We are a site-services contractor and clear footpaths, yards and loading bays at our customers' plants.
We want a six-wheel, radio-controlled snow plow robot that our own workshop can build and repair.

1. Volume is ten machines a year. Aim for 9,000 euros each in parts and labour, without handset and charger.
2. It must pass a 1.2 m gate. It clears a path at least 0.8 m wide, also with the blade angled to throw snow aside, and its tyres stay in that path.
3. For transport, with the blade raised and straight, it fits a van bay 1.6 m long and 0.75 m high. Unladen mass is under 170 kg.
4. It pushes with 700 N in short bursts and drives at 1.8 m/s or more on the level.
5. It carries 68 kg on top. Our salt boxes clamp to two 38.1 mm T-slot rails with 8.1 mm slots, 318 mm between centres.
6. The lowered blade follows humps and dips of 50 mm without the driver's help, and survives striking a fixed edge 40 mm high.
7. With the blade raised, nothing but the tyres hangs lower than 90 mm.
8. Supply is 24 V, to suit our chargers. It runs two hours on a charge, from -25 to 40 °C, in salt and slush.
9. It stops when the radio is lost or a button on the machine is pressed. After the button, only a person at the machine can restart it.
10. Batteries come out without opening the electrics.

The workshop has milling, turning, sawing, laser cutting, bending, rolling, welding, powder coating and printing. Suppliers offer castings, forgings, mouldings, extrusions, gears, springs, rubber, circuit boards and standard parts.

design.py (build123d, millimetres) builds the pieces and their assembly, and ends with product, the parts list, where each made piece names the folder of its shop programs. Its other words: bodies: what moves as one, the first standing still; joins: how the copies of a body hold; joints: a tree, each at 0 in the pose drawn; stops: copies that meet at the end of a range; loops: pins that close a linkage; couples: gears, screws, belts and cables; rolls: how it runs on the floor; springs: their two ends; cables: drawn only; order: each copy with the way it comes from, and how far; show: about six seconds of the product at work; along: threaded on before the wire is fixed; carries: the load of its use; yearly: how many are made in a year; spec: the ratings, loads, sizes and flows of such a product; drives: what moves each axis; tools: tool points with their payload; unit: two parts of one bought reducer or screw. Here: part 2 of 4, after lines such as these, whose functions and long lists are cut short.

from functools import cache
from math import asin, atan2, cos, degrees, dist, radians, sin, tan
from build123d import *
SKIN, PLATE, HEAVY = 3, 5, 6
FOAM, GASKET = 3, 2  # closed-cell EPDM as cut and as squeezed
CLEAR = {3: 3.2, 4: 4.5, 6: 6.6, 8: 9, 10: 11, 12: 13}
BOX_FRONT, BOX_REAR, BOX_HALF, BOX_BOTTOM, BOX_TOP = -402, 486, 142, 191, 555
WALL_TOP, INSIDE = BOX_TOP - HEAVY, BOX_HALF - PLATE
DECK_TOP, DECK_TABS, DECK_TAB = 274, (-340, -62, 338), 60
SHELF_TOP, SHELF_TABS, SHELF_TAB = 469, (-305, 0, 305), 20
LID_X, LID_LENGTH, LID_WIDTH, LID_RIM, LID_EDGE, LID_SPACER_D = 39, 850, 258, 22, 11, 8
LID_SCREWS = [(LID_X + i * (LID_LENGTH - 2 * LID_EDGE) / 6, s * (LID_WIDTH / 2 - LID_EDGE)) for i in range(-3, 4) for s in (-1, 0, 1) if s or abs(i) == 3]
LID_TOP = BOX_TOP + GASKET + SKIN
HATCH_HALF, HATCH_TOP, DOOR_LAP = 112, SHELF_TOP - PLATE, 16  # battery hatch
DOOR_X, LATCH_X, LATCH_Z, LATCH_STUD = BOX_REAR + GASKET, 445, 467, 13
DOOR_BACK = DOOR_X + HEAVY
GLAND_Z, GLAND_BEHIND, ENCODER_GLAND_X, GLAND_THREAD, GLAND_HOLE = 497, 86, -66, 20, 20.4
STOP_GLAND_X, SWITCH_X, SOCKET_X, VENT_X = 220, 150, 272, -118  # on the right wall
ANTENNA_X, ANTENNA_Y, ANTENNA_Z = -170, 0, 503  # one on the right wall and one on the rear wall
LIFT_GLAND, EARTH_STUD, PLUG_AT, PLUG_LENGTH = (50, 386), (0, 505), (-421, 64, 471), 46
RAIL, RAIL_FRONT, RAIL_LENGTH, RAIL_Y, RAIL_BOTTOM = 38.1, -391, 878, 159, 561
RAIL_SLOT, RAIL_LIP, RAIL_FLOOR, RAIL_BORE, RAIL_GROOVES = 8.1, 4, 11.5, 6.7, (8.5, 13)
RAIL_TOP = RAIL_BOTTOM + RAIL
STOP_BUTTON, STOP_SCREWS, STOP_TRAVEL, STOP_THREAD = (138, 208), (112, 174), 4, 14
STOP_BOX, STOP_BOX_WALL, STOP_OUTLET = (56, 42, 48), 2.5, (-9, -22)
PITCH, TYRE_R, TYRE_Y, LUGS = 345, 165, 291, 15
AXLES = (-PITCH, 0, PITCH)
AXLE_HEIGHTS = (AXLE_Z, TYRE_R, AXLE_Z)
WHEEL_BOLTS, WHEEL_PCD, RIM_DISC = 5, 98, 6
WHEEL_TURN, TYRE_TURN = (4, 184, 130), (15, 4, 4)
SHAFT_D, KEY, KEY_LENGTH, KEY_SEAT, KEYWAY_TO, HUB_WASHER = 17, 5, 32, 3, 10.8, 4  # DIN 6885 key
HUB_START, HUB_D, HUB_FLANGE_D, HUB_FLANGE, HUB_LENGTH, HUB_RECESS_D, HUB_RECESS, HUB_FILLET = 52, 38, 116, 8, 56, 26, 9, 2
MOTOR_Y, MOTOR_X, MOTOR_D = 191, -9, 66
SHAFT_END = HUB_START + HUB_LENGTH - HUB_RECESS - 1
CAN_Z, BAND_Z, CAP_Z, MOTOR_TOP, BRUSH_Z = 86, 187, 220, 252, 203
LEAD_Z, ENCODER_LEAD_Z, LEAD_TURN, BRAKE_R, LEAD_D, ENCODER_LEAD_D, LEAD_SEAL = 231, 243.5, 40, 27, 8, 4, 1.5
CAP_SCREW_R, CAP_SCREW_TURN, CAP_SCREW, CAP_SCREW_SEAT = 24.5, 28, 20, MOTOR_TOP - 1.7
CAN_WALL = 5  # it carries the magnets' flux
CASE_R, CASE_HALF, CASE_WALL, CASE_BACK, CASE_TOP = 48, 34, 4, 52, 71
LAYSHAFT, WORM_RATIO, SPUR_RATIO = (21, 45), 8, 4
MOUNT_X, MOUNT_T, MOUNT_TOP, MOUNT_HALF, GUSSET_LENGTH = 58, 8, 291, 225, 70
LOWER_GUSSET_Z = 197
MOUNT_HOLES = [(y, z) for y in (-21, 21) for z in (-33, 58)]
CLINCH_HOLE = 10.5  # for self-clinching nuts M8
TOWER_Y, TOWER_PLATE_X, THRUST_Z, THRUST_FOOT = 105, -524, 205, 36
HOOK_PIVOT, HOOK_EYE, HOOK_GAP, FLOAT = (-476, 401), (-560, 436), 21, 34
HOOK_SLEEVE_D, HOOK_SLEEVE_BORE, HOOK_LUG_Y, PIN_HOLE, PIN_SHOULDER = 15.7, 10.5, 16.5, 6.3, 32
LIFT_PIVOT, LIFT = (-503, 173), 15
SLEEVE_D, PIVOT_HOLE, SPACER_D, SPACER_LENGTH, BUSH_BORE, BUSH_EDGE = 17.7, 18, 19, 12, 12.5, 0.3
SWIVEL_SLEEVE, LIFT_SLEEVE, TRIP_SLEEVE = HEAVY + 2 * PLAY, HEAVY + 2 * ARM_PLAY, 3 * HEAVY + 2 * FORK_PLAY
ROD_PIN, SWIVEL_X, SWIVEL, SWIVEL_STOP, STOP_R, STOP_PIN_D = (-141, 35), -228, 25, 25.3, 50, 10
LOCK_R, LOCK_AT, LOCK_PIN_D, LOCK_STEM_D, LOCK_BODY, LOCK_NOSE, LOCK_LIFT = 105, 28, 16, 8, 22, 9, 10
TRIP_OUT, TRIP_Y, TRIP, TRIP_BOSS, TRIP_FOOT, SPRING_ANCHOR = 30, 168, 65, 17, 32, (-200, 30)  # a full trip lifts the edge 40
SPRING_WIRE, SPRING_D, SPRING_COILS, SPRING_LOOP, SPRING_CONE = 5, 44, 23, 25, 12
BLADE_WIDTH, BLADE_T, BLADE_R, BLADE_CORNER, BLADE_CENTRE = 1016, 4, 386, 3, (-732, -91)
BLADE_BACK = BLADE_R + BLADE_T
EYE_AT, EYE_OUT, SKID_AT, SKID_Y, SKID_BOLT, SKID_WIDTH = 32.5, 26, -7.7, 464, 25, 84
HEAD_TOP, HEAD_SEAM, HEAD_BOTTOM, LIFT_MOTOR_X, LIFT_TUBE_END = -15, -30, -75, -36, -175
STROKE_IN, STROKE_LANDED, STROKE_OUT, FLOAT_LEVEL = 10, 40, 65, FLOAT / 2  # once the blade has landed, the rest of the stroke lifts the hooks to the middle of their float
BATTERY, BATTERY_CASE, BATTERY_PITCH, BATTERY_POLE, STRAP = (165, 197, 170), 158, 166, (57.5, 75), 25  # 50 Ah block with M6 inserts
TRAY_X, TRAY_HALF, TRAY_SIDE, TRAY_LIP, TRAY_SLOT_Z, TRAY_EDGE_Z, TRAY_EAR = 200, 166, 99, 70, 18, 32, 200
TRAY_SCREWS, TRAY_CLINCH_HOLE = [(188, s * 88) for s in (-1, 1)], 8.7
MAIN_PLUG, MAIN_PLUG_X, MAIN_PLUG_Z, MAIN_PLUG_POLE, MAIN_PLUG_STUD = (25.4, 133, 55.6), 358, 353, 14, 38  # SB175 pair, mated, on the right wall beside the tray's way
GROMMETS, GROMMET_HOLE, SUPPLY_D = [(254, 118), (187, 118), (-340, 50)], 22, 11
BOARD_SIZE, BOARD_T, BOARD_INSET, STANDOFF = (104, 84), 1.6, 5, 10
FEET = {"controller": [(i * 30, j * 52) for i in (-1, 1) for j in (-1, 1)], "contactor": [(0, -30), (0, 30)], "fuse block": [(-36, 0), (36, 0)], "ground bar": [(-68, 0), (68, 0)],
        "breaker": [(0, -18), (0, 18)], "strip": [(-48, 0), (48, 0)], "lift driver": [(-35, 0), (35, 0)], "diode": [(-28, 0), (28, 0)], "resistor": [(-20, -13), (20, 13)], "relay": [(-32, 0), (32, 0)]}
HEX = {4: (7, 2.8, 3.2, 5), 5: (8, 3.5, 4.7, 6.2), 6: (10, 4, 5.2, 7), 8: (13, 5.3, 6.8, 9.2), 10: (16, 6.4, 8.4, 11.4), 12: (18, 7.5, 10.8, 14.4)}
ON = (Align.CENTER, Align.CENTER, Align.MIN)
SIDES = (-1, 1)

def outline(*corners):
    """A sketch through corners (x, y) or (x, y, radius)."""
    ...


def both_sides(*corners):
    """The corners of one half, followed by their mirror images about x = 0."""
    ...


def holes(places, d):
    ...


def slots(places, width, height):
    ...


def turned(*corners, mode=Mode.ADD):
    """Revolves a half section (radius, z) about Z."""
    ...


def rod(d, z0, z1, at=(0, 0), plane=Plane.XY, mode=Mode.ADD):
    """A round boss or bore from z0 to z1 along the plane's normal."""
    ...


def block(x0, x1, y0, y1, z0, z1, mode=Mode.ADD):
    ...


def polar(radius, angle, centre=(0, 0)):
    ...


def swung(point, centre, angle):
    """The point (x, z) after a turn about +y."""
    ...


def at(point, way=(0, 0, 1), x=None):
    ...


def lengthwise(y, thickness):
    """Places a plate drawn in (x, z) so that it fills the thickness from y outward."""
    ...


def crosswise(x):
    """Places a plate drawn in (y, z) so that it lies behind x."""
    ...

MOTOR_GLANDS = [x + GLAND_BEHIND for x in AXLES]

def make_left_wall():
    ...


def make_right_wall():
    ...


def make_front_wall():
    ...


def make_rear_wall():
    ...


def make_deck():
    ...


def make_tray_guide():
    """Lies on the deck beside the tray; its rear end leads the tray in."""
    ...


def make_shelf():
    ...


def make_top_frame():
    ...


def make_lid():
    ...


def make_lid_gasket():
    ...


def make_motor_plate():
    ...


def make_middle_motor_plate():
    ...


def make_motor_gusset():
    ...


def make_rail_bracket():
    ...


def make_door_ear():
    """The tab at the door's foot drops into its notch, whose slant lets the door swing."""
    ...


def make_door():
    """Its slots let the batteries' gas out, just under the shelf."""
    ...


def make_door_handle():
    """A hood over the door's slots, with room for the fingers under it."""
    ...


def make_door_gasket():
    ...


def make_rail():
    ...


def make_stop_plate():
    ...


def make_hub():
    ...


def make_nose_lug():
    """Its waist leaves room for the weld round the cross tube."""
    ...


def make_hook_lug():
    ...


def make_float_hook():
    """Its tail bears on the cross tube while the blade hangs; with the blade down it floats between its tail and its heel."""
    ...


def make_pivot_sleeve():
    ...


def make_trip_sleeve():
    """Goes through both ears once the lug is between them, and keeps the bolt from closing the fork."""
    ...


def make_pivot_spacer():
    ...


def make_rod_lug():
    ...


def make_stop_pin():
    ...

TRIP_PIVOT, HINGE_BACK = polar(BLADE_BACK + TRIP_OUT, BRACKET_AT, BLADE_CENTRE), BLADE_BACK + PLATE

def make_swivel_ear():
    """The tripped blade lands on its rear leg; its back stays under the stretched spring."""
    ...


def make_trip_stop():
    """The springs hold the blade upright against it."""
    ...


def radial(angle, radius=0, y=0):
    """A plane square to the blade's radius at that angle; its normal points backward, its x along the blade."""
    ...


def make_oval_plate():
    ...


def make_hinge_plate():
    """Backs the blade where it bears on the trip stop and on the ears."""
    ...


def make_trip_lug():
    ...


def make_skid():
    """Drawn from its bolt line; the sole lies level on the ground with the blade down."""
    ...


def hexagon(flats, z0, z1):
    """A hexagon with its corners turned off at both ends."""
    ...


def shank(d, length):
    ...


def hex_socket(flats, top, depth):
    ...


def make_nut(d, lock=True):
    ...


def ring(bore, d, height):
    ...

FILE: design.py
@cache
def make_cap_screw(length):
    with BuildPart() as screw:
        turned((0, 0), (6.5, 0), (6.5, 7.2), (5.8, 8), (0, 8))
        shank(8, length)
        hex_socket(6, 8, 4.4)
    return screw.part


@cache
def make_button_screw(length):
    with BuildPart() as screw:
        turned((0, 0), (7, 0), (7, 0.7), (6.3, 1.8), (2.9, 4.4), (0, 4.4))
        shank(8, length)
        hex_socket(5, 4.4, 2.6)
    return screw.part


@cache
def make_pan_screw(d, length):
    head, height = {3: (5.6, 2.4), 4: (8, 3.1)}[d]
    with BuildPart() as screw:
        turned((0, 0), (head / 2, 0), (head / 2, 0.45 * height), (0.3 * head, height), (0, height))
        shank(d, length)
        with Locations((0, 0, height)):
            Box(d, 0.2 * d, height, mode=Mode.SUBTRACT)
            Box(0.2 * d, d, height, mode=Mode.SUBTRACT)
    return screw.part


def make_clinch_nut():
    with BuildPart() as nut:
        turned((4, -1.4), (CLINCH_HOLE / 2 + 0.04, -1.4), (CLINCH_HOLE / 2 + 0.04, 0), (6.4, 0), (6.4, 5), (5.9, 5.5), (4, 5.5))
    return nut.part


def make_tray_nut():
    with BuildPart() as nut:
        turned((3, -0.9), (TRAY_CLINCH_HOLE / 2, -0.9), (TRAY_CLINCH_HOLE / 2, 0), (5.5, 0), (5.5, 4), (3, 4))
    return nut.part


def make_wing_screw():
    with BuildPart() as screw:
        turned((0, 0), (6, 0), (4.5, 8), (0, 8))
        extrude(Plane.XZ * outline(*both_sides((5, 1), (17, 8, 3), (14, 18, 3), (3, 8))), 1.25, both=True)
        shank(6, 16)
    return screw.part


@cache
def make_clinch_stud(length):
    with BuildPart() as stud:
        turned((0, 0), (2, 0), (2, length - 0.5), (1.55, length), (0, length))
    return stud.part


def make_thrust_foot():
    """Screwed out on the thrust bolt until it bears on the nose plate, then jammed."""
    with BuildPart() as nut:
        add(hexagon(HEX[12][0], 0, THRUST_FOOT))
        Hole(6)
    return nut.part


def make_shoulder_bolt():
    with BuildPart() as bolt:
        add(hexagon(HEX[6][0], 0, HEX[6][1]))
        rod(6, -PIN_SHOULDER, 0)
        shank(5, PIN_SHOULDER + 9.5)
    return bolt.part


def make_key():
    with BuildPart() as key:
        with BuildSketch(Plane.YZ):
            SlotOverall(KEY_LENGTH, KEY, rotation=90)
        extrude(amount=KEY)
    return key.part


def make_t_nut():
    with BuildPart() as nut:
        block(-12, 12, -7, 7, 0, 3.6)
        block(-12, 12, -3.9, 3.9, -3.4, 0)
        block(-4.5, 4.5, -5, 5, -3.4, 0, mode=Mode.SUBTRACT)
        rod(10, 3.6, 6.4)
        Hole(4)
    return nut.part


def make_rail_cap():
    with BuildPart() as cap:
        with BuildSketch():
            RectangleRounded(RAIL, RAIL, 3)
        extrude(amount=4.5)
        chamfer(cap.faces().sort_by(Axis.Z)[-1].edges(), 0.8)
        turned((0, 4.5), (4, 4.5), (3.4, 5.3), (0, 5.3))  # the head of its push pin
        barb = RAIL_BORE / 2 + 0.04  # as squeezed in the bore
        turned((0, 0), (barb, 0), *((r, -z - step) for z in (2, 5, 8) for r, step in ((barb, 0), (barb - 0.6, 1.5), (barb, 1.5))), (barb, -11), (barb - 0.6, -12), (0, -12))
    return cap.part


def make_gland(bore=8.6):
    with BuildPart() as gland:
        rod(GLAND_THREAD, -12, 0)
        add(hexagon(25, 0, 5))
        rod(19, 5, 7)
        add(hexagon(23, 7, 18))
        turned((0, 18), (11, 18), (10.5, 24, 5), (0, 25))
        Hole(bore / 2)
    return gland.part


def make_panel_nut(d=20, flats=26):
    with BuildPart() as nut:
        add(hexagon(flats, 0, 5 if d > 10 else 2.5))
        Hole(d / 2)
    return nut.part


def make_grommet(cable):
    """Closes round its cable, so that the batteries' gas stays under the shelf."""
    with BuildPart() as grommet:
        groove = GROMMET_HOLE / 2
        turned((cable / 2, 2.5), (groove + 2, 2.5), (groove + 3, 0), (groove, 0), (groove, -PLATE), (groove + 1.5, -PLATE), (groove - 0.5, -PLATE - 3), (cable / 2, -PLATE - 3))
    return grommet.part


def make_standoff():
    with BuildPart() as standoff:
        add(hexagon(5.5, 0, STANDOFF))
        shank(3, PLATE)
        rod(3, STANDOFF - 7, STANDOFF, mode=Mode.SUBTRACT)
    return standoff.part


def make_lock_knob():
    with BuildPart() as knob:
        turned((0, 0), (7, 0), (7, 8, 3), (13, 15, 2), (13, 24, 6), (0, 25))
        rod(LOCK_STEM_D, 0, 16, mode=Mode.SUBTRACT)
    return knob.part


EYE_R, EYE_WIRE, EYE_SHANK = 11, 8, 45


def make_eye_bolt():
    with BuildPart() as bolt:
        Torus(EYE_R, EYE_WIRE / 2, rotation=(0, 90, 0))
        turned((0, -EYE_R + 1), (3, -EYE_R + 1), (5, -EYE_R - 5), (5, 0.5 - EYE_SHANK - 5), (4.5, -EYE_SHANK - 5), (0, -EYE_SHANK - 5))
    return bolt.part


SPRING_EYE = polar(BLADE_BACK + EYE_OUT, EYE_AT, BLADE_CENTRE)
SPRING_REACH = dist(SPRING_ANCHOR, SPRING_EYE)


def make_trip_spring():
    """As fitted, along z from the middle of its anchor; its ends are coned down to the two crossed hooks."""
    r, wire = SPRING_LOOP / 2, SPRING_WIRE / 2
    low, high = r - SLEEVE_D / 2 - wire, SPRING_REACH - (EYE_R - EYE_WIRE / 2 - wire) - r
    start, end, crest = low + 25, high - 18, SPRING_D / 2
    first, last, bore = start + SPRING_CONE, end - SPRING_CONE, crest - SPRING_WIRE
    pitch = (last - first) / SPRING_COILS
    coils = [(crest - depth, first + (k + shift) * pitch) for k in range(1, SPRING_COILS) for depth, shift in ((0, -0.3), (1.8, 0), (0, 0.3))]  # the helix is drawn as rings
    with BuildPart() as spring:
        turned((bore, first), (r - wire - 0.2, start), (r + wire + 0.2, start), (crest, first), *coils, (crest, last), (r + wire + 0.2, end), (r - wire - 0.2, end), (bore, last))
        for (x, y), z, root in (((r, 0), low, start), ((0, r), high, end)):
            rod(SPRING_WIRE, z, root, (x, y))
            with BuildSketch(Plane.XY.offset(z)):
                with Locations((x, y)):
                    Circle(wire)
            revolve(axis=Axis((0, 0, z), (y, x, 0)), revolution_arc=210)
    return spring.part


# ---------------------------------------------------------------- wheel, bought


# A lug from the crown outward: angle, half its width in degrees, and (radius, z) of its top and of its root
LUG = [(22, 1.9, (TYRE_R, -4), (150, -6)), (10, 2.3, (TYRE_R, 22), (147, 22)), (3.5, 2.6, (160, 41), (139, 38)), (0, 2.8, (150, 51), (131, 44)), (-1.5, 2.6, (129, 54), (122, 50))]


def tyre_lug(side):
    sections = [[(*polar(r, angle + spread * half), side * z) for (r, z), spread in ((top, -1), (top, 1), (root, 1.6), (root, -1.6))] for angle, half, top, root in LUG]
    with BuildPart() as lug:
        loft([Face(Wire.make_polygon(corners)) for corners in sections], ruled=True)
    return lug.part


def make_tyre():
    bead, lugs = [(76, 30), (76, 40), (78, 42), (86, 42.5)], [tyre_lug(s) for s in SIDES]
    with BuildPart() as tyre:
        with BuildSketch(Plane.XZ):
            with BuildLine():
                Polyline(*bead)
                ThreePointArc(bead[-1], (104, 54), (124, 53.5))
                Polyline((124, 53.5), (125, 54.5), (127, 51.5))
                ThreePointArc((127, 51.5), (146.5, 29), (153, 0))
                Polyline((153, 0), (144, 0), (141, 21), (133, 37), (121, 47), (98, 46), bead[0])
            make_face()
            mirror(about=Plane.XZ)
        revolve(axis=Axis.Z)
        add([lugs[k % 2].rotate(Axis.Z, k * 180 / LUGS) for k in range(2 * LUGS)], clean=False)
    return tyre.part


VALVE_SEAT = Plane((*polar(65, -180 / WHEEL_BOLTS), 15), z_dir=(*polar(-0.5, -180 / WHEEL_BOLTS), 1))


def make_rim():
    half = [(HUB_D / 2 + 0.1, RIM_DISC / 2), (60.5, RIM_DISC / 2), (63, 5), (65.5, 21), (68, 24.5), (74, 28), (74, 41), (77, 44), (85, 44.5), (87, 48), (88.5, 47), (86, 42.5), (78, 42), (76, 40), (76, 27), (68, 22), (65, 2)]
    with BuildPart() as rim:
        turned(*half, *((r, -z) for r, z in half[::-1]))
        with PolarLocations(WHEEL_PCD / 2, WHEEL_BOLTS):
            Hole(CLEAR[8] / 2)
        rod(9, -9, 12, plane=VALVE_SEAT, mode=Mode.SUBTRACT)
    return rim.part


def make_valve():
    with BuildPart() as valve:
        turned((0, -8), (4.5, -8), (4.5, 8), (3.5, 14), (3.5, 18), (4.5, 18), (4.5, 27, 1.5), (0, 27))
    return valve.part


# ---------------------------------------------------------------- gearmotor, bought; drawn from the output axis, in the worm's plane

WORM = (MOTOR_X, 0)
WORM_D = 13
SPUR_CENTRES = dist((0, 0), LAYSHAFT)
BORE_PLAY = 0.1
CAP_SCREWS = [polar(CAP_SCREW_R, CAP_SCREW_TURN + 120 * k) for k in range(3)]


@cache
def make_left_gear_case():
    r, inner = CASE_R, CASE_R - CASE_WALL
    with BuildPart() as case:
        with BuildSketch(Plane.XZ):
            add(outline((-r, CASE_TOP), (-r, -r, r - 1), (CASE_BACK, -r), (CASE_BACK, CASE_TOP)))
        extrude(amount=CASE_HALF, both=True)
        fillet([e for e in case.edges() if abs(e.center().Y) > CASE_HALF - 0.1 and e.center().X < CASE_BACK - 1 and e.center().Z < CASE_TOP - 1], 5)
        with BuildSketch(Plane.XY.offset(CASE_TOP)):
            add(outline((-r, -CASE_HALF, 6), (CASE_BACK, -CASE_HALF), (CASE_BACK, CASE_HALF), (-r, CASE_HALF, 6)))
        extrude(amount=9)
        rod(46, -43, 47, plane=Plane.XZ)
        rod(33, -42, 42, LAYSHAFT, Plane.XZ)
        extrude(Plane.XZ * outline((-r + 1, 25), (-r + 1, CASE_TOP + 6), (-r - 6, CASE_TOP + 6), (-r - 6, CASE_TOP)), 2, both=True)
        extrude(Plane.XZ * outline((-inner, CASE_TOP), (-inner, -inner, inner - 1), (CASE_BACK, -inner), (CASE_BACK, CASE_TOP)), CASE_HALF - CASE_WALL, both=True, mode=Mode.SUBTRACT)
        block(-inner - 1, MOTOR_X + 12, -12, 12, 12, 22)
        rod(26, 64, CASE_TOP + 1, WORM)
        rod(19, 16, 22, WORM, mode=Mode.SUBTRACT)
        rod(22, 64, CASE_TOP + 9, WORM, mode=Mode.SUBTRACT)
        rod(37, -43, 47, plane=Plane.XZ, mode=Mode.SUBTRACT)
        rod(26, -42, 39, LAYSHAFT, Plane.XZ, mode=Mode.SUBTRACT)
    return case.part


def make_right_gear_case():
    with BuildPart() as case:
        add(make_left_gear_case())
        mirror(about=Plane.XZ, mode=Mode.REPLACE)
    return case.part


def make_gear_cover():
    with BuildPart() as cover:
        block(CASE_BACK, MOUNT_X, -CASE_HALF, CASE_HALF, -CASE_R, CASE_TOP + 9)
        for place in MOUNT_HOLES:
            rod(15, 39, CASE_BACK, place, Plane.YZ)
            rod(8, 41, MOUNT_X, place, Plane.YZ, mode=Mode.SUBTRACT)
    return cover.part


def make_plug(d):
    with BuildPart() as plug:
        turned((0, 0), (d / 2, 0), (d / 2, 2.5, 1), (0, 2.5))
    return plug.part


def make_output_shaft():
    """With the output gear, drawn to its pitch circle."""
    gear, end = SPUR_CENTRES * SPUR_RATIO / (SPUR_RATIO + 1) - 0.1, SHAFT_END
    with BuildPart() as shaft:
        turned((0, -39), (10, -39), (10, -30), (11.5, -30), (11.5, 15), (gear, 15), (gear, 27), (11.5, 27), (11.5, 30), (10, 30), (10, HUB_START),
               (SHAFT_D / 2 - 0.01, HUB_START), (SHAFT_D / 2 - 0.01, end - 0.5), (SHAFT_D / 2 - 0.5, end), (0, end))
        rod(8, end - 22, end, mode=Mode.SUBTRACT)
        add(KEY_PLACE * make_key(), mode=Mode.SUBTRACT)
    return shaft.part


KEY_PLACE = Pos(SHAFT_D / 2 - KEY_SEAT, 0, HUB_START + 3 + KEY_LENGTH / 2)


def make_layshaft():
    """With the pinion, drawn to its pitch circle."""
    pinion = SPUR_CENTRES / (SPUR_RATIO + 1) - 0.1
    with BuildPart() as shaft:
        turned((0, -38), (5, -38), (5, -30), (7, -30), (7, 14), (pinion, 14), (pinion, 28), (7, 28), (7, 30), (5, 30), (5, 38), (0, 38))
    return shaft.part


def make_worm_wheel():
    pitch = LAYSHAFT[0] - MOTOR_X - WORM_D / 2 - 0.2
    with BuildPart() as wheel:
        turned((7, -9), (11, -9), (11, -3), (17, -3), (17, -6), (pitch, -6), (pitch, 6), (17, 6), (17, 3), (11, 3), (11, 9), (7, 9))
    return wheel.part


def make_worm():
    with BuildPart() as worm:
        turned((0, 16.5), (3, 16.5), (3, 22), (4.5, 22), (4.5, 30), (WORM_D / 2, 32), (WORM_D / 2, 58), (5.5, 60), (5.5, 64), (4, 64), (4, 78), (0, 78))
    return worm.part


@cache
def make_bearing(bore, d, width):
    """A shielded ball bearing, as one ring."""
    a, b = bore / 2 + BORE_PLAY / 2, d / 2
    lip = (b - a) / 4
    with BuildPart() as bearing:
        turned((a, 0), (a + lip, 0), (a + lip, 0.5), (b - lip, 0.5), (b - lip, 0), (b, 0), (b, width), (b - lip, width), (b - lip, width - 0.5), (a + lip, width - 0.5), (a + lip, width), (a, width))
    return bearing.part


def make_drive_shield():
    r = MOTOR_D / 2
    with BuildPart() as shield:
        turned((11, CASE_TOP + 9), (r + 1, CASE_TOP + 9), (r + 1, CAN_Z), (r - CAN_WALL, CAN_Z), (r - CAN_WALL, CAN_Z + 3), (15, CAN_Z + 3), (15, CAN_Z + 8), (11, CAN_Z + 8))
    return shield.part


def make_magnet():
    with BuildPart() as magnet:
        revolve(Plane.XZ * outline((23.5, 104), (MOTOR_D / 2 - CAN_WALL, 104), (MOTOR_D / 2 - CAN_WALL, 172), (23.5, 172)), Axis.Z, 140)
    return magnet.part


def make_armature():
    with BuildPart() as armature:
        turned((0, 78), (4, 78), (4, CAN_Z + 8), (5, CAN_Z + 8), (5, 108), (23, 108), (23, 168), (5, 168), (5, 212), (4, 212), (4, 246), (0, 246))
        with Locations((0, 0, 138)), PolarLocations(18.5, 12):
            Box(11, 4, 60, mode=Mode.SUBTRACT)
    return armature.part


def make_winding():
    """With the commutator."""
    with BuildPart() as winding:
        turned((5, 98), (21, 98, 6), (21, 108), (5, 108))
        with Locations((0, 0, 138)), PolarLocations(16.5, 12):
            Box(7, 4, 60)
        turned((5, 168), (21, 168), (21, 180, 6), (13, 186), (13, 192), (11, 192), (11, 210), (5, 210))
    return winding.part


def make_brush_housing():
    r = MOTOR_D / 2
    with BuildPart() as housing:
        rod(MOTOR_D + 1, BAND_Z, CAP_Z)
        extrude(Plane.XZ * outline((-12, BAND_Z), (12, BAND_Z), (12, BRUSH_Z + 12, 11.9), (-12, BRUSH_Z + 12, 11.9)), r + 2, both=True)
        rod(MOTOR_D - 6, BAND_Z, 212, mode=Mode.SUBTRACT)
        rod(22, 212, CAP_Z, mode=Mode.SUBTRACT)
        for s in SIDES:
            block(-6, 6, s * 13, s * (r - 1), BRUSH_Z - 8, BRUSH_Z + 6)
            block(-3, 3, s * 12, s * r, BRUSH_Z - 5, BRUSH_Z + 4, mode=Mode.SUBTRACT)
            rod(17, -s * (r - 2), -s * (r + 2), (0, BRUSH_Z), Plane.XZ, mode=Mode.SUBTRACT)
    return housing.part


def make_brush():
    """The carbon with its screw cap."""
    r = MOTOR_D / 2
    with BuildPart() as brush:
        block(-3, 3, -4, 5, 11.1, r - 2)
        turned((0, r - 2), (8.5, r - 2), (8.5, r + 4, 1.5), (0, r + 4))
        block(-0.7, 0.7, -6, 6, r + 2.5, r + 4, mode=Mode.SUBTRACT)
    return brush.part


def make_brake():
    """Coil, springs and pressure plate, on three posts."""
    with BuildPart() as brake:
        turned((6, CAP_Z + 6), (BRAKE_R, CAP_Z + 6), (BRAKE_R, CAP_Z + 20), (6, CAP_Z + 20))
        for k in range(3):
            rod(4, CAP_Z, CAP_Z + 6, polar(24.5, 120 * k))
        for place in CAP_SCREWS:
            rod(3, CAP_SCREW_SEAT - CAP_SCREW - 2, CAP_Z + 20, place, mode=Mode.SUBTRACT)
    return brake.part


def make_encoder():
    with BuildPart() as encoder:
        rod(30, 0, 7)
        block(0, BRAKE_R, -7, 7, 0, 7)
        Hole(4.2)
    return encoder.part


def motor_cap(*leads):
    """With a hole for the seal of each lead, as (diameter, height)."""
    r = MOTOR_D / 2 + 0.5
    with BuildPart() as cap:
        turned((r - 2.5, CAP_Z), (r, CAP_Z), (r, MOTOR_TOP, 2), (19, MOTOR_TOP), (19, MOTOR_TOP - 0.5), (18, MOTOR_TOP - 0.5), (18, MOTOR_TOP), (0, MOTOR_TOP), (0, MOTOR_TOP - 3), (r - 2.5, MOTOR_TOP - 3))
        for place in CAP_SCREWS:
            rod(6, CAP_Z + 20, MOTOR_TOP - 3, place)
            rod(3, CAP_Z, MOTOR_TOP, place, mode=Mode.SUBTRACT)
            rod(5, CAP_SCREW_SEAT, MOTOR_TOP, place, mode=Mode.SUBTRACT)
        for d, z in leads:
            rod(d + 2 * LEAD_SEAL, 0, r, (0, z), Plane.YZ, mode=Mode.SUBTRACT)
    return cap.part


def make_motor_cap():
    return motor_cap((LEAD_D, LEAD_Z))


def make_encoder_cap():
    return motor_cap((LEAD_D, LEAD_Z), (ENCODER_LEAD_D, ENCODER_LEAD_Z))


def make_lead_seal(d):
    """Moulded on the lead and squeezed in the cap's wall; drawn along z from the motor's axis."""
    wall, neck = MOTOR_D / 2 + 0.5, d / 2 + LEAD_SEAL
    with BuildPart() as seal:
        turned((d / 2, wall - 4.5), (neck, wall - 4.5), (neck, wall), (neck + 1.5, wall), (neck + 1.5, wall + 1.5), (d / 2 + 1, wall + 4), (d / 2, wall + 4))
    return seal.part


# ---------------------------------------------------------------- lift actuator, bought; drawn down from its upper eye

LIFT_ROD_AT = swung((LIFT_PIVOT[0] + ROD_PIN[0], LIFT_PIVOT[1] + ROD_PIN[1]), LIFT_PIVOT, LIFT)
ACTUATOR_LENGTH = dist(HOOK_EYE, LIFT_ROD_AT)
ACTUATOR_LEAN = degrees(asin((HOOK_EYE[0] - LIFT_ROD_AT[0]) / ACTUATOR_LENGTH))
SCREW_LEAD, HEAD_FLOOR, IDLER_X, TIE_SCREW, WIPER = 3, HEAD_BOTTOM + 6.5, -18.8, 20, 9
COVER_SCREWS, TUBE_SCREWS = [(x, s * y) for x, y in ((14, 15), (-46, 12)) for s in SIDES], [(i * 11.2, j * 11.2) for i in SIDES for j in SIDES]


def head_outline(wall=0):
    half = 20 - wall
    return outline((19 - wall, -half, 6 - wall), (19 - wall, half, 6 - wall), (LIFT_MOTOR_X - half, half, half - 0.1), (LIFT_MOTOR_X - half, -half, half - 0.1))


def make_actuator_head():
    with BuildPart() as head:
        extrude(Plane.XY.offset(HEAD_BOTTOM) * head_outline(), HEAD_SEAM - HEAD_BOTTOM)
        extrude(Plane.XY.offset(HEAD_FLOOR) * head_outline(3), HEAD_SEAM - HEAD_BOTTOM, mode=Mode.SUBTRACT)
        extrude(Plane.XY.offset(HEAD_BOTTOM + 5) * (head_outline() - head_outline(0.5)), 0.8, mode=Mode.SUBTRACT)
        rod(22, HEAD_BOTTOM, HEAD_BOTTOM + 5, mode=Mode.SUBTRACT)
        rod(18, HEAD_BOTTOM, HEAD_FLOOR, mode=Mode.SUBTRACT)
        rod(6, HEAD_BOTTOM, HEAD_FLOOR, (LIFT_MOTOR_X, 0), mode=Mode.SUBTRACT)
        rod(4, HEAD_FLOOR - 4, HEAD_FLOOR, (IDLER_X, 0), mode=Mode.SUBTRACT)
        for place in COVER_SCREWS:
            rod(7, HEAD_SEAM - 12, HEAD_SEAM, place)
            rod(3, HEAD_SEAM - 10, HEAD_SEAM, place, mode=Mode.SUBTRACT)
        for place in TUBE_SCREWS:
            rod(CLEAR[3], HEAD_BOTTOM, HEAD_FLOOR, place, mode=Mode.SUBTRACT)
    return head.part


def make_tie_screw(length):
    with BuildPart() as screw:
        turned((0, 0), (2.4, 0), (2.4, 1.2), (2, 1.7), (0, 1.7))
        shank(3, length)
        hex_socket(2, 1.7, 1.2)
    return screw.part


def make_actuator_cover():
    with BuildPart() as cover:
        extrude(Plane.XY.offset(HEAD_SEAM) * head_outline(), HEAD_TOP - HEAD_SEAM)
        chamfer([e for f in cover.faces().filter_by(Plane.XY) for e in f.edges()], 0.8)
        extrude(Plane.XY.offset(HEAD_SEAM) * head_outline(3), 11, mode=Mode.SUBTRACT)
        turned((0, HEAD_TOP), (10, HEAD_TOP), (10, 9, 2), (0, 9))
        rod(PIN_HOLE, -10, 10, plane=Plane.XZ, mode=Mode.SUBTRACT)
        rod(4, HEAD_SEAM, HEAD_TOP - 2, (IDLER_X, 0), mode=Mode.SUBTRACT)
        for place in COVER_SCREWS:
            rod(7, HEAD_SEAM, HEAD_TOP - 3, place)
            rod(CLEAR[3], HEAD_SEAM, HEAD_TOP, place, mode=Mode.SUBTRACT)
            rod(5, HEAD_TOP - 1.5, HEAD_TOP, place, mode=Mode.SUBTRACT)
        rod(5.5, -60, -50, (0, HEAD_SEAM + 6), Plane.YZ, mode=Mode.SUBTRACT)
    return cover.part


def make_actuator_boot():
    """The ribbed strain relief of its cable, along z from the cover's end; its flange lies inside the wall."""
    ribs = [(r - 0.05 * z, z + step) for z in range(3, 16, 3) for r, step in ((5, 0), (3.8, 0), (3.8, 1), (5, 1))]
    with BuildPart() as boot:
        turned((2, -5), (3.6, -5), (3.6, -3.4), (2.75, -3.4), (2.75, 0), (5, 0), *ribs, (4, 18), (2, 18))
    return boot.part


def make_actuator_motor():
    with BuildPart() as motor:
        turned((0, HEAD_BOTTOM + 8), (2.5, HEAD_BOTTOM + 8), (2.5, HEAD_BOTTOM), (19, HEAD_BOTTOM), (19, -151, 3), (6, -151), (6, -154), (0, -154))
        rod(9, HEAD_BOTTOM + 8, HEAD_BOTTOM + 16)
    return motor.part


def make_actuator_idler():
    """The compound gear between the motor's pinion and the screw's gear, drawn to its pitch circles, on its pin."""
    with BuildPart() as idler:
        rod(4, HEAD_FLOOR - 4, HEAD_TOP - 2)
        rod(25, HEAD_BOTTOM + 10, HEAD_BOTTOM + 15)
        rod(8, HEAD_BOTTOM + 15, HEAD_BOTTOM + 27)
    return idler.part


def make_actuator_tube():
    with BuildPart() as tube:
        with BuildSketch(Plane.XY.offset(HEAD_BOTTOM)):
            RectangleRounded(32, 32, 10)
        extrude(amount=LIFT_TUBE_END - HEAD_BOTTOM)
        with BuildSketch(Plane.XY.offset(HEAD_BOTTOM)):
            RectangleRounded(33.4, 34, 10)
        extrude(amount=-12)
        rod(27, LIFT_TUBE_END, HEAD_BOTTOM - 3.5, mode=Mode.SUBTRACT)
        rod(18, LIFT_TUBE_END, HEAD_BOTTOM, mode=Mode.SUBTRACT)
        rod(22, HEAD_BOTTOM - 2, HEAD_BOTTOM, mode=Mode.SUBTRACT)
        for place in TUBE_SCREWS:
            rod(3, LIFT_TUBE_END, HEAD_BOTTOM, place, mode=Mode.SUBTRACT)
    return tube.part


def make_actuator_wiper():
    with BuildPart() as wiper:
        with BuildSketch(Plane.XY.offset(LIFT_TUBE_END)):
            RectangleRounded(32, 32, 10)
            holes([(0, 0)], 20.1)
            holes(TUBE_SCREWS, CLEAR[3])
        extrude(amount=-WIPER)
    return wiper.part


def make_lead_screw():
    """With its gear; the thread is drawn plain."""
    with BuildPart() as screw:
        turned((0, LIFT_TUBE_END + 2), (5, LIFT_TUBE_END + 2), (5, HEAD_BOTTOM - 2), (4, HEAD_BOTTOM - 2), (4, HEAD_BOTTOM + 5), (6, HEAD_BOTTOM + 5), (6, HEAD_BOTTOM + 19), (14.7, HEAD_BOTTOM + 19), (14.7, HEAD_BOTTOM + 26), (0, HEAD_BOTTOM + 26))
    return screw.part


def make_actuator_rod():
    """With the nut at its upper end."""
    nut = HEAD_BOTTOM - 2 - STROKE_IN - 2
    with BuildPart() as ram:
        turned((5.1, nut), (13.4, nut), (13.4, nut - 20), (10, nut - 20), (10, -ACTUATOR_LENGTH - 9, 1.5), (0, -ACTUATOR_LENGTH - 9), (0, -ACTUATOR_LENGTH + 12), (8, -ACTUATOR_LENGTH + 12), (8, nut - 20), (5.1, nut - 20))
        rod(PIN_HOLE, -10, 10, (0, -ACTUATOR_LENGTH), Plane.XZ, mode=Mode.SUBTRACT)
    return ram.part


def make_lift_plug():
    """One pole of the actuator's plug pair."""
    with BuildPart() as plug:
        Box(8, 8, PLUG_LENGTH)
        with Locations((0, 0, -4), (0, 0, 4)):
            Box(8, 9, 2)
        Hole(2.1)
    return plug.part


# ---------------------------------------------------------------- electrics and fittings, bought

FOOT, STUD_TOP, POWER_STUD_TOP = 3, 27, 38


def foot(kind, length, width):
    with BuildSketch() as base:
        RectangleRounded(length, width, 4)
        holes(FEET[kind], CLEAR[4])
    extrude(base.sketch, FOOT)


def studs(places, d, z0, top=STUD_TOP):
    for place in places:
        rod(d, z0, top, place)
        rod(1.9 * d, z0, z0 + 4, place)


POLES = {"controller": [(44, y) for y in (-40, -24, -8, 8, 24, 40)], "contactor": [(32, 12), (32, -12)], "coil": [(-32, 12), (-32, -12)], "ground bar": [(x, 0) for x in (-45, -15, 15, 45)],
         "fuse block": [(x, y) for x in (-18, 0, 18) for y in (16, -16)], "breaker": [(9, 0), (-9, 0)], "strip": [(x, y) for x in (30, 10, -10, -30) for y in (-8, 8)],
         "lift driver": [(-24, y) for y in (-12, -4, 4, 12)], "diode": [(-10, 0), (10, 0)], "resistor": [(-29, 0), (29, 0)], "relay": [(x, y) for x in (-18, 0, 18) for y in (9, -9)]}


def make_controller_sink():
    with BuildPart() as sink:
        foot("controller", 104, 116)
        block(-20, 32, -44, 44, FOOT, 14)
        for k in range(-5, 6):
            block(6 + 5 * k - 0.8, 6 + 5 * k + 0.8, -44, 44, 14, 36)
    return sink.part


def make_controller_fan():
    with BuildPart() as fan:
        with BuildSketch():
            RectangleRounded(50, 50, 4)
            holes([(0, 0)], 47)
            Circle(11)
            with PolarLocations(17, 7):
                Rectangle(16, 6, rotation=25)
        extrude(amount=10)
    return fan.part


def make_controller_logic():
    """Its board with the four capacitors and the signal terminals."""
    with BuildPart() as logic:
        block(-51, -20, -44, 44, FOOT, 8)
        for y in (-34, -17, 17, 34):
            rod(16, 8, 38, (-29, y))
        block(-50, -42, -10, 10, 8, 19)
    return logic.part


def make_controller_terminals():
    with BuildPart() as terminals:
        block(36, 51, -46, 46, FOOT, 8)
        for x, y in POLES["controller"]:
            block(x - 6, x + 6, y - 5.5, y + 5.5, 8, 22)
        studs(POLES["controller"], 5, 22)
    return terminals.part


def make_contactor():
    with BuildPart() as contactor:
        foot("contactor", 80, 74)
        rod(44, -24, 24, (0, 24), Plane.YZ)
        for s in SIDES:
            block(s * 24, s * 40, -21, 21, FOOT, 16)
        studs(POLES["contactor"], 8, 16, POWER_STUD_TOP)
        studs(POLES["coil"], 4, 16)
    return contactor.part


def make_return_diode():
    with BuildPart() as diode:
        foot("diode", 68, 22)
        block(-21, 21, -10, 10, FOOT, 14)
        studs(POLES["diode"], 5, 14)
    return diode.part


def make_precharge_resistor():
    with BuildPart() as resistor:
        foot("resistor", 52, 36)
        block(-25, 25, -8, 8, FOOT, 16)
        rod(6, -33, 33, (0, 10), Plane.YZ)
        for place in POLES["resistor"]:
            rod(3, 10, STUD_TOP, place)
    return resistor.part


def make_run_relay():
    with BuildPart() as relay:
        foot("relay", 76, 34)
        block(-26, 26, -16.5, 16.5, FOOT, 20)
        studs(POLES["relay"], 3, 20)
    return relay.part


def make_fuse_block():
    with BuildPart() as fuses:
        foot("fuse block", 86, 46)
        block(-28, 28, -22, 22, FOOT, 18)
        for x in (-18, 0, 18):
            block(x - 2.5, x + 2.5, -9.5, 9.5, 18, 30)
        studs(POLES["fuse block"], 4, 18)
    return fuses.part


def make_ground_bar():
    with BuildPart() as bar:
        foot("ground bar", 150, 30)
        block(-60, 60, -13, 13, FOOT, 16)
        studs(POLES["ground bar"], 8, 16, POWER_STUD_TOP)
    return bar.part


def make_breaker():
    with BuildPart() as breaker:
        foot("breaker", 32, 48)
        block(-16, 16, -10, 10, FOOT, 17)
        studs(POLES["breaker"], 5, 17)
        rod(5, 17, 22)  # the reset button
    return breaker.part


def make_terminal_strip():
    with BuildPart() as strip:
        foot("strip", 110, 32)
        block(-41, 41, -15, 15, FOOT, 18)
        for x in range(-40, 41, 20):
            block(x - 1, x + 1, -15, 15, 18, STUD_TOP)
        studs(POLES["strip"], 6, 18)
    return strip.part


def make_lift_driver():
    with BuildPart() as driver:
        foot("lift driver", 82, 38)
        block(-29, 29, -18, 18, FOOT, 8)
        block(-29, -19, -17, 17, 8, 19)
        block(21, 29, -8, 8, 8, 17)
        for y in range(-12, 13, 6):
            block(-12, 12, y - 1, y + 1, 8, 18)
    return driver.part


def make_receiver():
    with BuildPart() as receiver:
        Box(42, 28, 13, align=ON)
        fillet(receiver.edges().filter_by(Axis.Z), 3)
        block(-19, -10, -10, 10, 10, 13, mode=Mode.SUBTRACT)
    return receiver.part


BATTERY_POLES, POST_D, FUSE_TAB = [(BATTERY_POLE[0], s * BATTERY_POLE[1]) for s in SIDES], 16, 1.5
POLE_GAP = BATTERY_PITCH - 2 * BATTERY_POLE[0]


def make_battery():
    length, width, height = BATTERY
    with BuildPart() as battery:
        Box(length, width, BATTERY_CASE, align=ON)
        fillet(battery.edges().filter_by(Axis.Z), 5)
        for place in BATTERY_POLES:
            rod(24, BATTERY_CASE, BATTERY_CASE + 2, place)
            rod(POST_D, BATTERY_CASE + 2, height, place)
            rod(6, height - 12, height, place, mode=Mode.SUBTRACT)
    return battery.part


def make_link_fuse():
    """Bolted from one battery to the other, so that it guards every lead that leaves the pair."""
    with BuildPart() as fuse:
        with BuildSketch():
            SlotCenterToCenter(POLE_GAP, POST_D)
            holes([(s * POLE_GAP / 2, 0) for s in SIDES], 8.7)
        extrude(amount=FUSE_TAB)
        block(-13, 13, -9.5, 9.5, -4.5, 6)
    return fuse.part


def make_pole_bolt():
    with BuildPart() as bolt:
        rod(14, 0, 1.2)
        add(hexagon(HEX[6][0], 1.2, 6))
        shank(6, 10)
    return bolt.part


def make_pole_cap():
    with BuildPart() as cap:
        turned((5.4, 1.2), (12, 1.2), (12, 8.5, 3), (0, 8.5), (0, 6), (5.4, 6))
    return cap.part


def make_main_plug():
    """One of two like housings, from the middle of the mated pair."""
    thick, mated, wide = MAIN_PLUG
    with BuildPart() as housing:
        block(-thick / 2, thick / 2, -mated / 2, -13, -wide / 2, wide / 2)
        block(-thick / 2, 0, -13, 13, -wide / 2, wide / 2)
        for s in SIDES:
            rod(CLEAR[4], -thick, thick, (-MAIN_PLUG_STUD, s * MAIN_PLUG_POLE), Plane.YZ, Mode.SUBTRACT)
    return housing.part


def make_strap():
    """Over the battery, and round the tray's edge through a slot at each side."""
    half, web, outer = BATTERY[1] / 2, 1.2, TRAY_SIDE + 2 * SKIN
    low, high = TRAY_SLOT_Z + 2.5 - SKIN, TRAY_EDGE_Z - SKIN
    with BuildPart() as strap:
        with BuildSketch(Plane.YZ):
            add(outline(*both_sides((outer + web, low - web), (outer + web, high + web), (half + web, high + web), (half + web, BATTERY_CASE + web, web))))
            add(outline(*both_sides((half, 0), (half, BATTERY_CASE))), mode=Mode.SUBTRACT)
            slots([(s * (half + web + outer) / 2, (low + high) / 2) for s in SIDES], outer - half - web, high - low)
        extrude(amount=STRAP / 2, both=True)
        block(-16, 16, -20, 20, BATTERY_CASE + web, BATTERY_CASE + 11)
    return strap.part


def make_stop_button():
    with BuildPart() as cap:
        turned((0, 23 + STOP_TRAVEL), (9.1, 23 + STOP_TRAVEL), (9.1, 21), (10.5, 21), (10.5, 32), (20, 35, 1), (20, 40, 3), (11, 44, 6), (0, 44))
    return cap.part


def make_stop_collar():
    with BuildPart() as collar:
        turned((0, -STOP_THREAD), (11, -STOP_THREAD), (11, 0), (17, 0), (16, 7, 3), (9, 13.5, 4), (9, 23), (0, 23))
    return collar.part


def make_stop_contacts():
    """The contact block, whose threaded bore clamps the button and its box to the plate."""
    top = -SKIN - STOP_BOX_WALL
    with BuildPart() as contacts:
        block(-20, 20, -15, 15, top - 42, top)
        fillet(contacts.edges().filter_by(Axis.Z), 3)
        rod(22, -STOP_THREAD - 2, top, mode=Mode.SUBTRACT)
    return contacts.part


def stop_box_outline(inset=0):
    with BuildSketch() as sketch:
        RectangleRounded(STOP_BOX[0] - 2 * inset, STOP_BOX[1] - 2 * inset, 5 - inset)
    return sketch.sketch


def make_stop_box():
    """Hangs under the plate round the contact block, open below."""
    with BuildPart() as box:
        extrude(stop_box_outline(), -STOP_BOX[2])
        extrude(Plane.XY.offset(-STOP_BOX_WALL) * stop_box_outline(STOP_BOX_WALL), -STOP_BOX[2], mode=Mode.SUBTRACT)
        Hole(22.5 / 2)
        rod(12, 0, STOP_BOX[0], STOP_OUTLET, Plane.YZ, Mode.SUBTRACT)
    return box.part


def make_stop_box_lid():
    with BuildPart() as lid:
        extrude(stop_box_outline(), -3)
        extrude(stop_box_outline(STOP_BOX_WALL), 3)  # its seal and screws are left out
    return lid.part


def make_stop_gland():
    with BuildPart() as gland:
        rod(12, -6, 0)
        add(hexagon(15, 0, 3.5))
        turned((0, 3.5), (6, 3.5), (6, 5.5), (7.5, 5.5), (7.5, 18, 4), (0, 18))
        Hole(3)
    return gland.part


def make_main_switch():
    with BuildPart() as switch:
        turned((0, -26), (8, -26), (8, -13), (10, -13), (10, 0), (13, 0), (12, 5), (8, 5), (8, 9), (0, 9))
        block(-2, 2, -10, 10, 9, 24)
    return switch.part


def make_charge_socket():
    with BuildPart() as socket:
        turned((0, -24), (8, -24), (8, -13), (10, -13), (10, 0), (14, 0), (14, 3), (12, 3), (12, 13, 2), (0, 13))
    return socket.part


def make_vent():
    with BuildPart() as vent:
        rod(GLAND_THREAD, -12, 0)
        add(hexagon(24, 0, 8))
        rod(12, -12, 5, mode=Mode.SUBTRACT)
    return vent.part


def make_antenna():
    """Its stub stands upright, a quarter wave off the wall."""
    with BuildPart() as antenna:
        turned((0, -13), (3, -13), (3, 0), (5, 0), (5, 35, 2), (0, 35))
        rod(7, 0, 44, (0, 30), Plane.YZ)
        fillet(antenna.faces().sort_by(Axis.X)[-1].edges(), 3)
    return antenna.part


def make_latch():
    """A toggle latch, closed: base, lever and the loop that lies behind the door's tab."""
    reach, wire, height = DOOR_BACK - LATCH_X, 4, 11
    with BuildPart() as latch:
        with BuildSketch():
            RectangleRounded(14, 2 * LATCH_STUD + 10, 3)
            Rectangle(44, 14)
            holes([(0, s * LATCH_STUD) for s in SIDES], CLEAR[4])
        extrude(amount=1.5)
        block(-29, 20, -7, 7, 5, 15)
        block(6, 20, -7, 7, 1.5, 5)
        block(-24, 8, -5, 5, 12, 15, mode=Mode.SUBTRACT)
        with BuildSketch(Plane.XY.offset(height - wire / 2)):
            add(outline((12, -9.5), (reach + wire, -9.5, 5), (reach + wire, 9.5, 5), (12, 9.5)))
            add(outline((20, -5.5), (reach, -5.5), (reach, 5.5), (20, 5.5)), mode=Mode.SUBTRACT)
        extrude(amount=wire)
    return latch.part


def make_latch_grip():
    with BuildPart() as grip:
        block(-41, -29, -9, 9, 4, 17)
        fillet(grip.edges().filter_by(Axis.Z).group_by(Axis.X)[0], 4)
    return grip.part

def make_cable_tie():
    """Round the right rail and the stop button's cable."""
    half = RAIL / 2
    with BuildPart() as tie:
        with BuildSketch():
            add(outline((-half - 1.2, -half - 1.2, 4.2), (half + 1.2, -half - 1.2, 4.2), (half + 8.8, 0, 4.2), (half + 1.2, half + 1.2, 4.2), (-half - 1.2, half + 1.2, 4.2)))
            add(outline((-half, -half, 3), (half, -half, 3), (half + 7.6, 0, 3), (half, half, 3), (-half, half, 3)), mode=Mode.SUBTRACT)
        extrude(amount=2.4, both=True)
        block(-half - 5, -half - 0.6, half - 8, half - 2, -3.5, 3.5)
    return tie.part


# ---------------------------------------------------------------- places

WHEELS = [(f"{side_name} {axle_name}", x, side, k) for side, side_name in ((-1, "left"), (1, "right")) for k, (x, axle_name) in enumerate(zip(AXLES, ("front", "middle", "rear")))]
GEARBOXES = [Pos(x, side * MOTOR_Y, AXLE_HEIGHTS[k]) for _, x, side, k in WHEELS]
MOTORS = [place * Pos(MOTOR_X, 0, 0) for place in GEARBOXES]
CAPS = [place * Rot(0, 0, -LEAD_TURN * side) for place, (_, _, side, _) in zip(MOTORS, WHEELS)]
OUTPUTS = [place * Rot(-90 * side, 0, 0) for place, (_, _, side, _) in zip(GEARBOXES, WHEELS)]
LAYSHAFTS = [Pos(LAYSHAFT[0], 0, LAYSHAFT[1]) * place for place in OUTPUTS]
SPINDLES = [place * Rot(0, 0, WHEEL_TURN[k]) for place, (_, _, _, k) in zip(OUTPUTS, WHEELS)]
RIMS = [place * Pos(0, 0, TYRE_Y - MOTOR_Y) for place in SPINDLES]
WIDE_GLANDS = [at((x, s * BOX_HALF, GLAND_Z), (0, s, 0)) for s in SIDES for x in MOTOR_GLANDS] + [at((STOP_GLAND_X, BOX_HALF, GLAND_Z), (0, 1, 0))]
NARROW_GLANDS = [at((ENCODER_GLAND_X, s * BOX_HALF, GLAND_Z), (0, s, 0)) for s in SIDES] + [at((BOX_FRONT, *LIFT_GLAND), (-1, 0, 0))]
GLANDS = WIDE_GLANDS + NARROW_GLANDS
PANEL = [at((x, BOX_HALF, GLAND_Z), (0, 1, 0)) for x in (SWITCH_X, SOCKET_X, VENT_X)]
PANEL_NUTS = GLANDS[:-1] + PANEL
ANTENNAS = [at((ANTENNA_X, BOX_HALF, ANTENNA_Z), (0, 1, 0), (0, 0, 1)), at((BOX_REAR, ANTENNA_Y, ANTENNA_Z), (1, 0, 0), (0, 0, 1))]
INNER_FACE = Pos(0, 0, -PLATE) * Rot(180, 0, 0)
LATCHES = [at((LATCH_X, s * BOX_HALF, LATCH_Z), (0, s, 0)) for s in SIDES]
TRAY = Pos(TRAY_X, 0, DECK_TOP)
BATTERIES = [TRAY * Rot(0, 0, turn) * Pos(-BATTERY_PITCH / 2, 0, SKIN) for turn in (180, 0)]
POLE_BOLTS = [TRAY * Pos(i * POLE_GAP / 2, j * BATTERY_POLE[1], SKIN + BATTERY[2] + FUSE_TAB * (j < 0)) for j in (1, -1) for i in SIDES]
MAIN_PLUG_PLACE = at((MAIN_PLUG_X, INSIDE - MAIN_PLUG[0] / 2, MAIN_PLUG_Z), x=(0, -1, 0))
PLUG_STUDS = [MAIN_PLUG_PLACE * at((-MAIN_PLUG[0] / 2 - PLATE, -MAIN_PLUG_STUD, s * MAIN_PLUG_POLE), (1, 0, 0)) for s in SIDES]
STOP_PLACE = Pos(*STOP_BUTTON, RAIL_TOP + SKIN)
STOP_GLAND = STOP_PLACE * at((STOP_BOX[0] / 2, STOP_OUTLET[0], STOP_OUTLET[1] - SKIN), (1, 0, 0))

PLOW = Pos(LIFT_PIVOT[0], 0, LIFT_PIVOT[1]) * Rot(0, LIFT, 0)
BLADE = PLOW * Pos(BLADE_CENTRE[0], 0, BLADE_CENTRE[1])
ACTUATOR = Pos(HOOK_EYE[0], 0, HOOK_EYE[1]) * Rot(0, ACTUATOR_LEAN, 0)
ACTUATOR_SCREWS = (COVER_SCREWS, HEAD_TOP - 1.5, 1), (TUBE_SCREWS, HEAD_FLOOR, 1), (TUBE_SCREWS, LIFT_TUBE_END - WIPER, -1)
BOOT = ACTUATOR * at((LIFT_MOTOR_X - 20, 0, HEAD_SEAM + 6), (-1, 0, 0))
FORK = TRIP_SLEEVE / 2
TRIP_BOLTS = [(place, s) for place in (TRIP_PIVOT, SPRING_ANCHOR) for s in SIDES]


def on_shelf(place):
    return Pos(*place, SHELF_TOP)


def along_y(place, y, side):
    return at((place[0], y, place[1]), (0, side, 0))


def behind_blade(angle, radius, y):
    return BLADE * radial(angle, radius, y).location


def before_blade(angle, y, standing=0):
    """Facing forward, for a head or nut that lies in the blade's hollow."""
    return behind_blade(angle, (BLADE_R ** 2 - (HEX[10][0] / 2) ** 2) ** 0.5 - standing, y) * Rot(180, 0, 0)


if __name__ == "__main__":
    end_motor_plate, motor_gusset, rail_bracket, door_ear, rail, rail_cap, t_nut = make_motor_plate(), make_motor_gusset(), make_rail_bracket(), make_door_ear(), make_rail(), make_rail_cap(), make_t_nut()
    gland, signal_gland, panel_nut, grommet, standoff, latch, latch_grip = make_gland(), make_gland(4.6), make_panel_nut(), make_grommet(SUPPLY_D), make_standoff(), make_latch(), make_latch_grip()
    battery, strap, breaker, terminal_strip = make_battery(), make_strap(), make_breaker(), make_terminal_strip()
    left_case, right_case, gear_cover, output_plug, layshaft_plug = make_left_gear_case(), make_right_gear_case(), make_gear_cover(), make_plug(37), make_plug(26)
    output_shaft, layshaft, worm_wheel, worm, drive_shield, magnet = make_output_shaft(), make_layshaft(), make_worm_wheel(), make_worm(), make_drive_shield(), make_magnet()
    armature, winding, brush_housing, brush, brake, encoder = make_armature(), make_winding(), make_brush_housing(), make_brush(), make_brake(), make_encoder()
    plain_cap, encoder_cap, cap_screw, lead_seal, encoder_seal = make_motor_cap(), make_encoder_cap(), make_tie_screw(CAP_SCREW), make_lead_seal(LEAD_D), make_lead_seal(ENCODER_LEAD_D)
    key, hub, tyre, rim, valve = make_key(), make_hub(), make_tyre(), make_rim(), make_valve()
    nose_lug, hook_lug, float_hook, sleeve, spacer, rod_lug, stop_pin = make_nose_lug(), make_hook_lug(), make_float_hook(), make_pivot_sleeve(), make_pivot_spacer(), make_rod_lug(), make_stop_pin()
    swivel_ear, oval_plate, hinge_plate, trip_lug, skid, eye_bolt, trip_spring, lift_plug = make_swivel_ear(), make_oval_plate(), make_hinge_plate(), make_trip_lug(), make_skid(), make_eye_bolt(), make_trip_spring(), make_lift_plug()
    clinch_nut, tray_nut, actuator_screw, shoulder_bolt = make_clinch_nut(), make_tray_nut(), make_tie_screw(TIE_SCREW), make_shoulder_bolt()
    pole_bolt, pole_cap, main_plug = make_pole_bolt(), make_pole_cap(), make_main_plug()
    tray_guide, wing_screw, antenna, antenna_nut, trip_stop, trip_sleeve = make_tray_guide(), make_wing_screw(), make_antenna(), make_panel_nut(6, 10), make_trip_stop(), make_trip_sleeve()
    spring_way = (SPRING_EYE[0] - SPRING_ANCHOR[0], 0, SPRING_EYE[1] - SPRING_ANCHOR[1])
    assembly = Compound(children=[
        lengthwise(-INSIDE, PLATE) * make_left_wall(),  # Left wall-1
        lengthwise(INSIDE, PLATE) * make_right_wall(),  # Right wall-1
        crosswise(BOX_FRONT) * make_front_wall(),  # Front wall-1
        crosswise(BOX_REAR - PLATE) * make_rear_wall(),  # Rear wall-1
        Pos(0, 0, DECK_TOP - PLATE) * make_deck(),  # Deck-1
        Pos(0, 0, SHELF_TOP - PLATE) * make_shelf(),  # Shelf-1
        Pos(0, 0, WALL_TOP) * make_top_frame(),  # Top frame-1
        *[crosswise(x + MOUNT_X) * end_motor_plate for x in AXLES[::2]],  # Motor plate
        crosswise(AXLES[1] + MOUNT_X) * make_middle_motor_plate(),  # Middle motor plate-1
        *[at((x + MOUNT_X, s * BOX_HALF, MOUNT_TOP + PLATE * (s < 0)), (0, 0, s)) * motor_gusset for _, x, s, _ in WHEELS],  # Motor gusset
        *[at((x + MOUNT_X + MOUNT_T, s * BOX_HALF, LOWER_GUSSET_Z + PLATE * (s < 0)), (0, 0, s)) * motor_gusset for _, x, s, _ in WHEELS],  # Motor gusset
        *[at((x, s * BOX_HALF, RAIL_BOTTOM - SKIN), x=(s, 0, 0)) * rail_bracket for _, x, s, _ in WHEELS],  # Rail bracket
        *[lengthwise(s * BOX_HALF, PLATE) * door_ear for s in SIDES],  # Door ear
        Pos(0, 0, BOX_TOP) * make_lid_gasket(),  # Lid gasket-1
        *[Pos(x, y, BOX_TOP) * ring(4.3, LID_SPACER_D, GASKET) for x, y in LID_SCREWS],  # Lid spacer
        Pos(0, 0, BOX_TOP + GASKET) * make_lid(),  # Lid-1
        *[Pos(x, y, LID_TOP) * make_pan_screw(4, 12) for x, y in LID_SCREWS],  # Lid screw
        crosswise(DOOR_X - FOAM) * make_door_gasket(),  # Door gasket-1
        crosswise(DOOR_X) * make_door(),  # Door-1
        Pos(DOOR_BACK, 0, HATCH_TOP) * make_door_handle(),  # Door handle-1
        *[place * latch for place in LATCHES],  # Door latch
        *[place * latch_grip for place in LATCHES],  # Latch grip
        *[place * Pos(0, s * LATCH_STUD, -PLATE) * make_clinch_stud(12) for place in LATCHES for s in SIDES],  # Latch stud
        *[place * Pos(0, s * LATCH_STUD, 1.5) * make_nut(4) for place in LATCHES for s in SIDES],  # Latch nut
        *[at((RAIL_FRONT, s * RAIL_Y, RAIL_BOTTOM + RAIL / 2), (1, 0, 0)) * rail for s in SIDES],  # Rail
        *[at((x, s * RAIL_Y, RAIL_BOTTOM + RAIL / 2), (way, 0, 0)) * rail_cap for x, way in ((RAIL_FRONT, -1), (RAIL_FRONT + RAIL_LENGTH, 1)) for s in SIDES],  # Rail cap
        *[Pos(x, s * RAIL_Y, RAIL_BOTTOM + RAIL_LIP) * t_nut for _, x, s, _ in WHEELS],  # T-nut
        *[at((x, RAIL_Y, RAIL_TOP - RAIL_LIP), (0, 0, -1)) * t_nut for x in STOP_SCREWS],  # T-nut
        *[at((x, s * RAIL_Y, RAIL_BOTTOM - SKIN), (0, 0, -1)) * make_button_screw(14) for _, x, s, _ in WHEELS],  # Rail screw, thread lock
        *[Pos(x, RAIL_Y, RAIL_TOP + SKIN) * make_button_screw(14) for x in STOP_SCREWS],  # Rail screw, thread lock
        Pos(0, 0, RAIL_TOP) * make_stop_plate(),  # Stop plate-1
        STOP_PLACE * make_stop_button(),  # Stop button-1
        STOP_PLACE * make_stop_collar(),  # Stop button collar-1
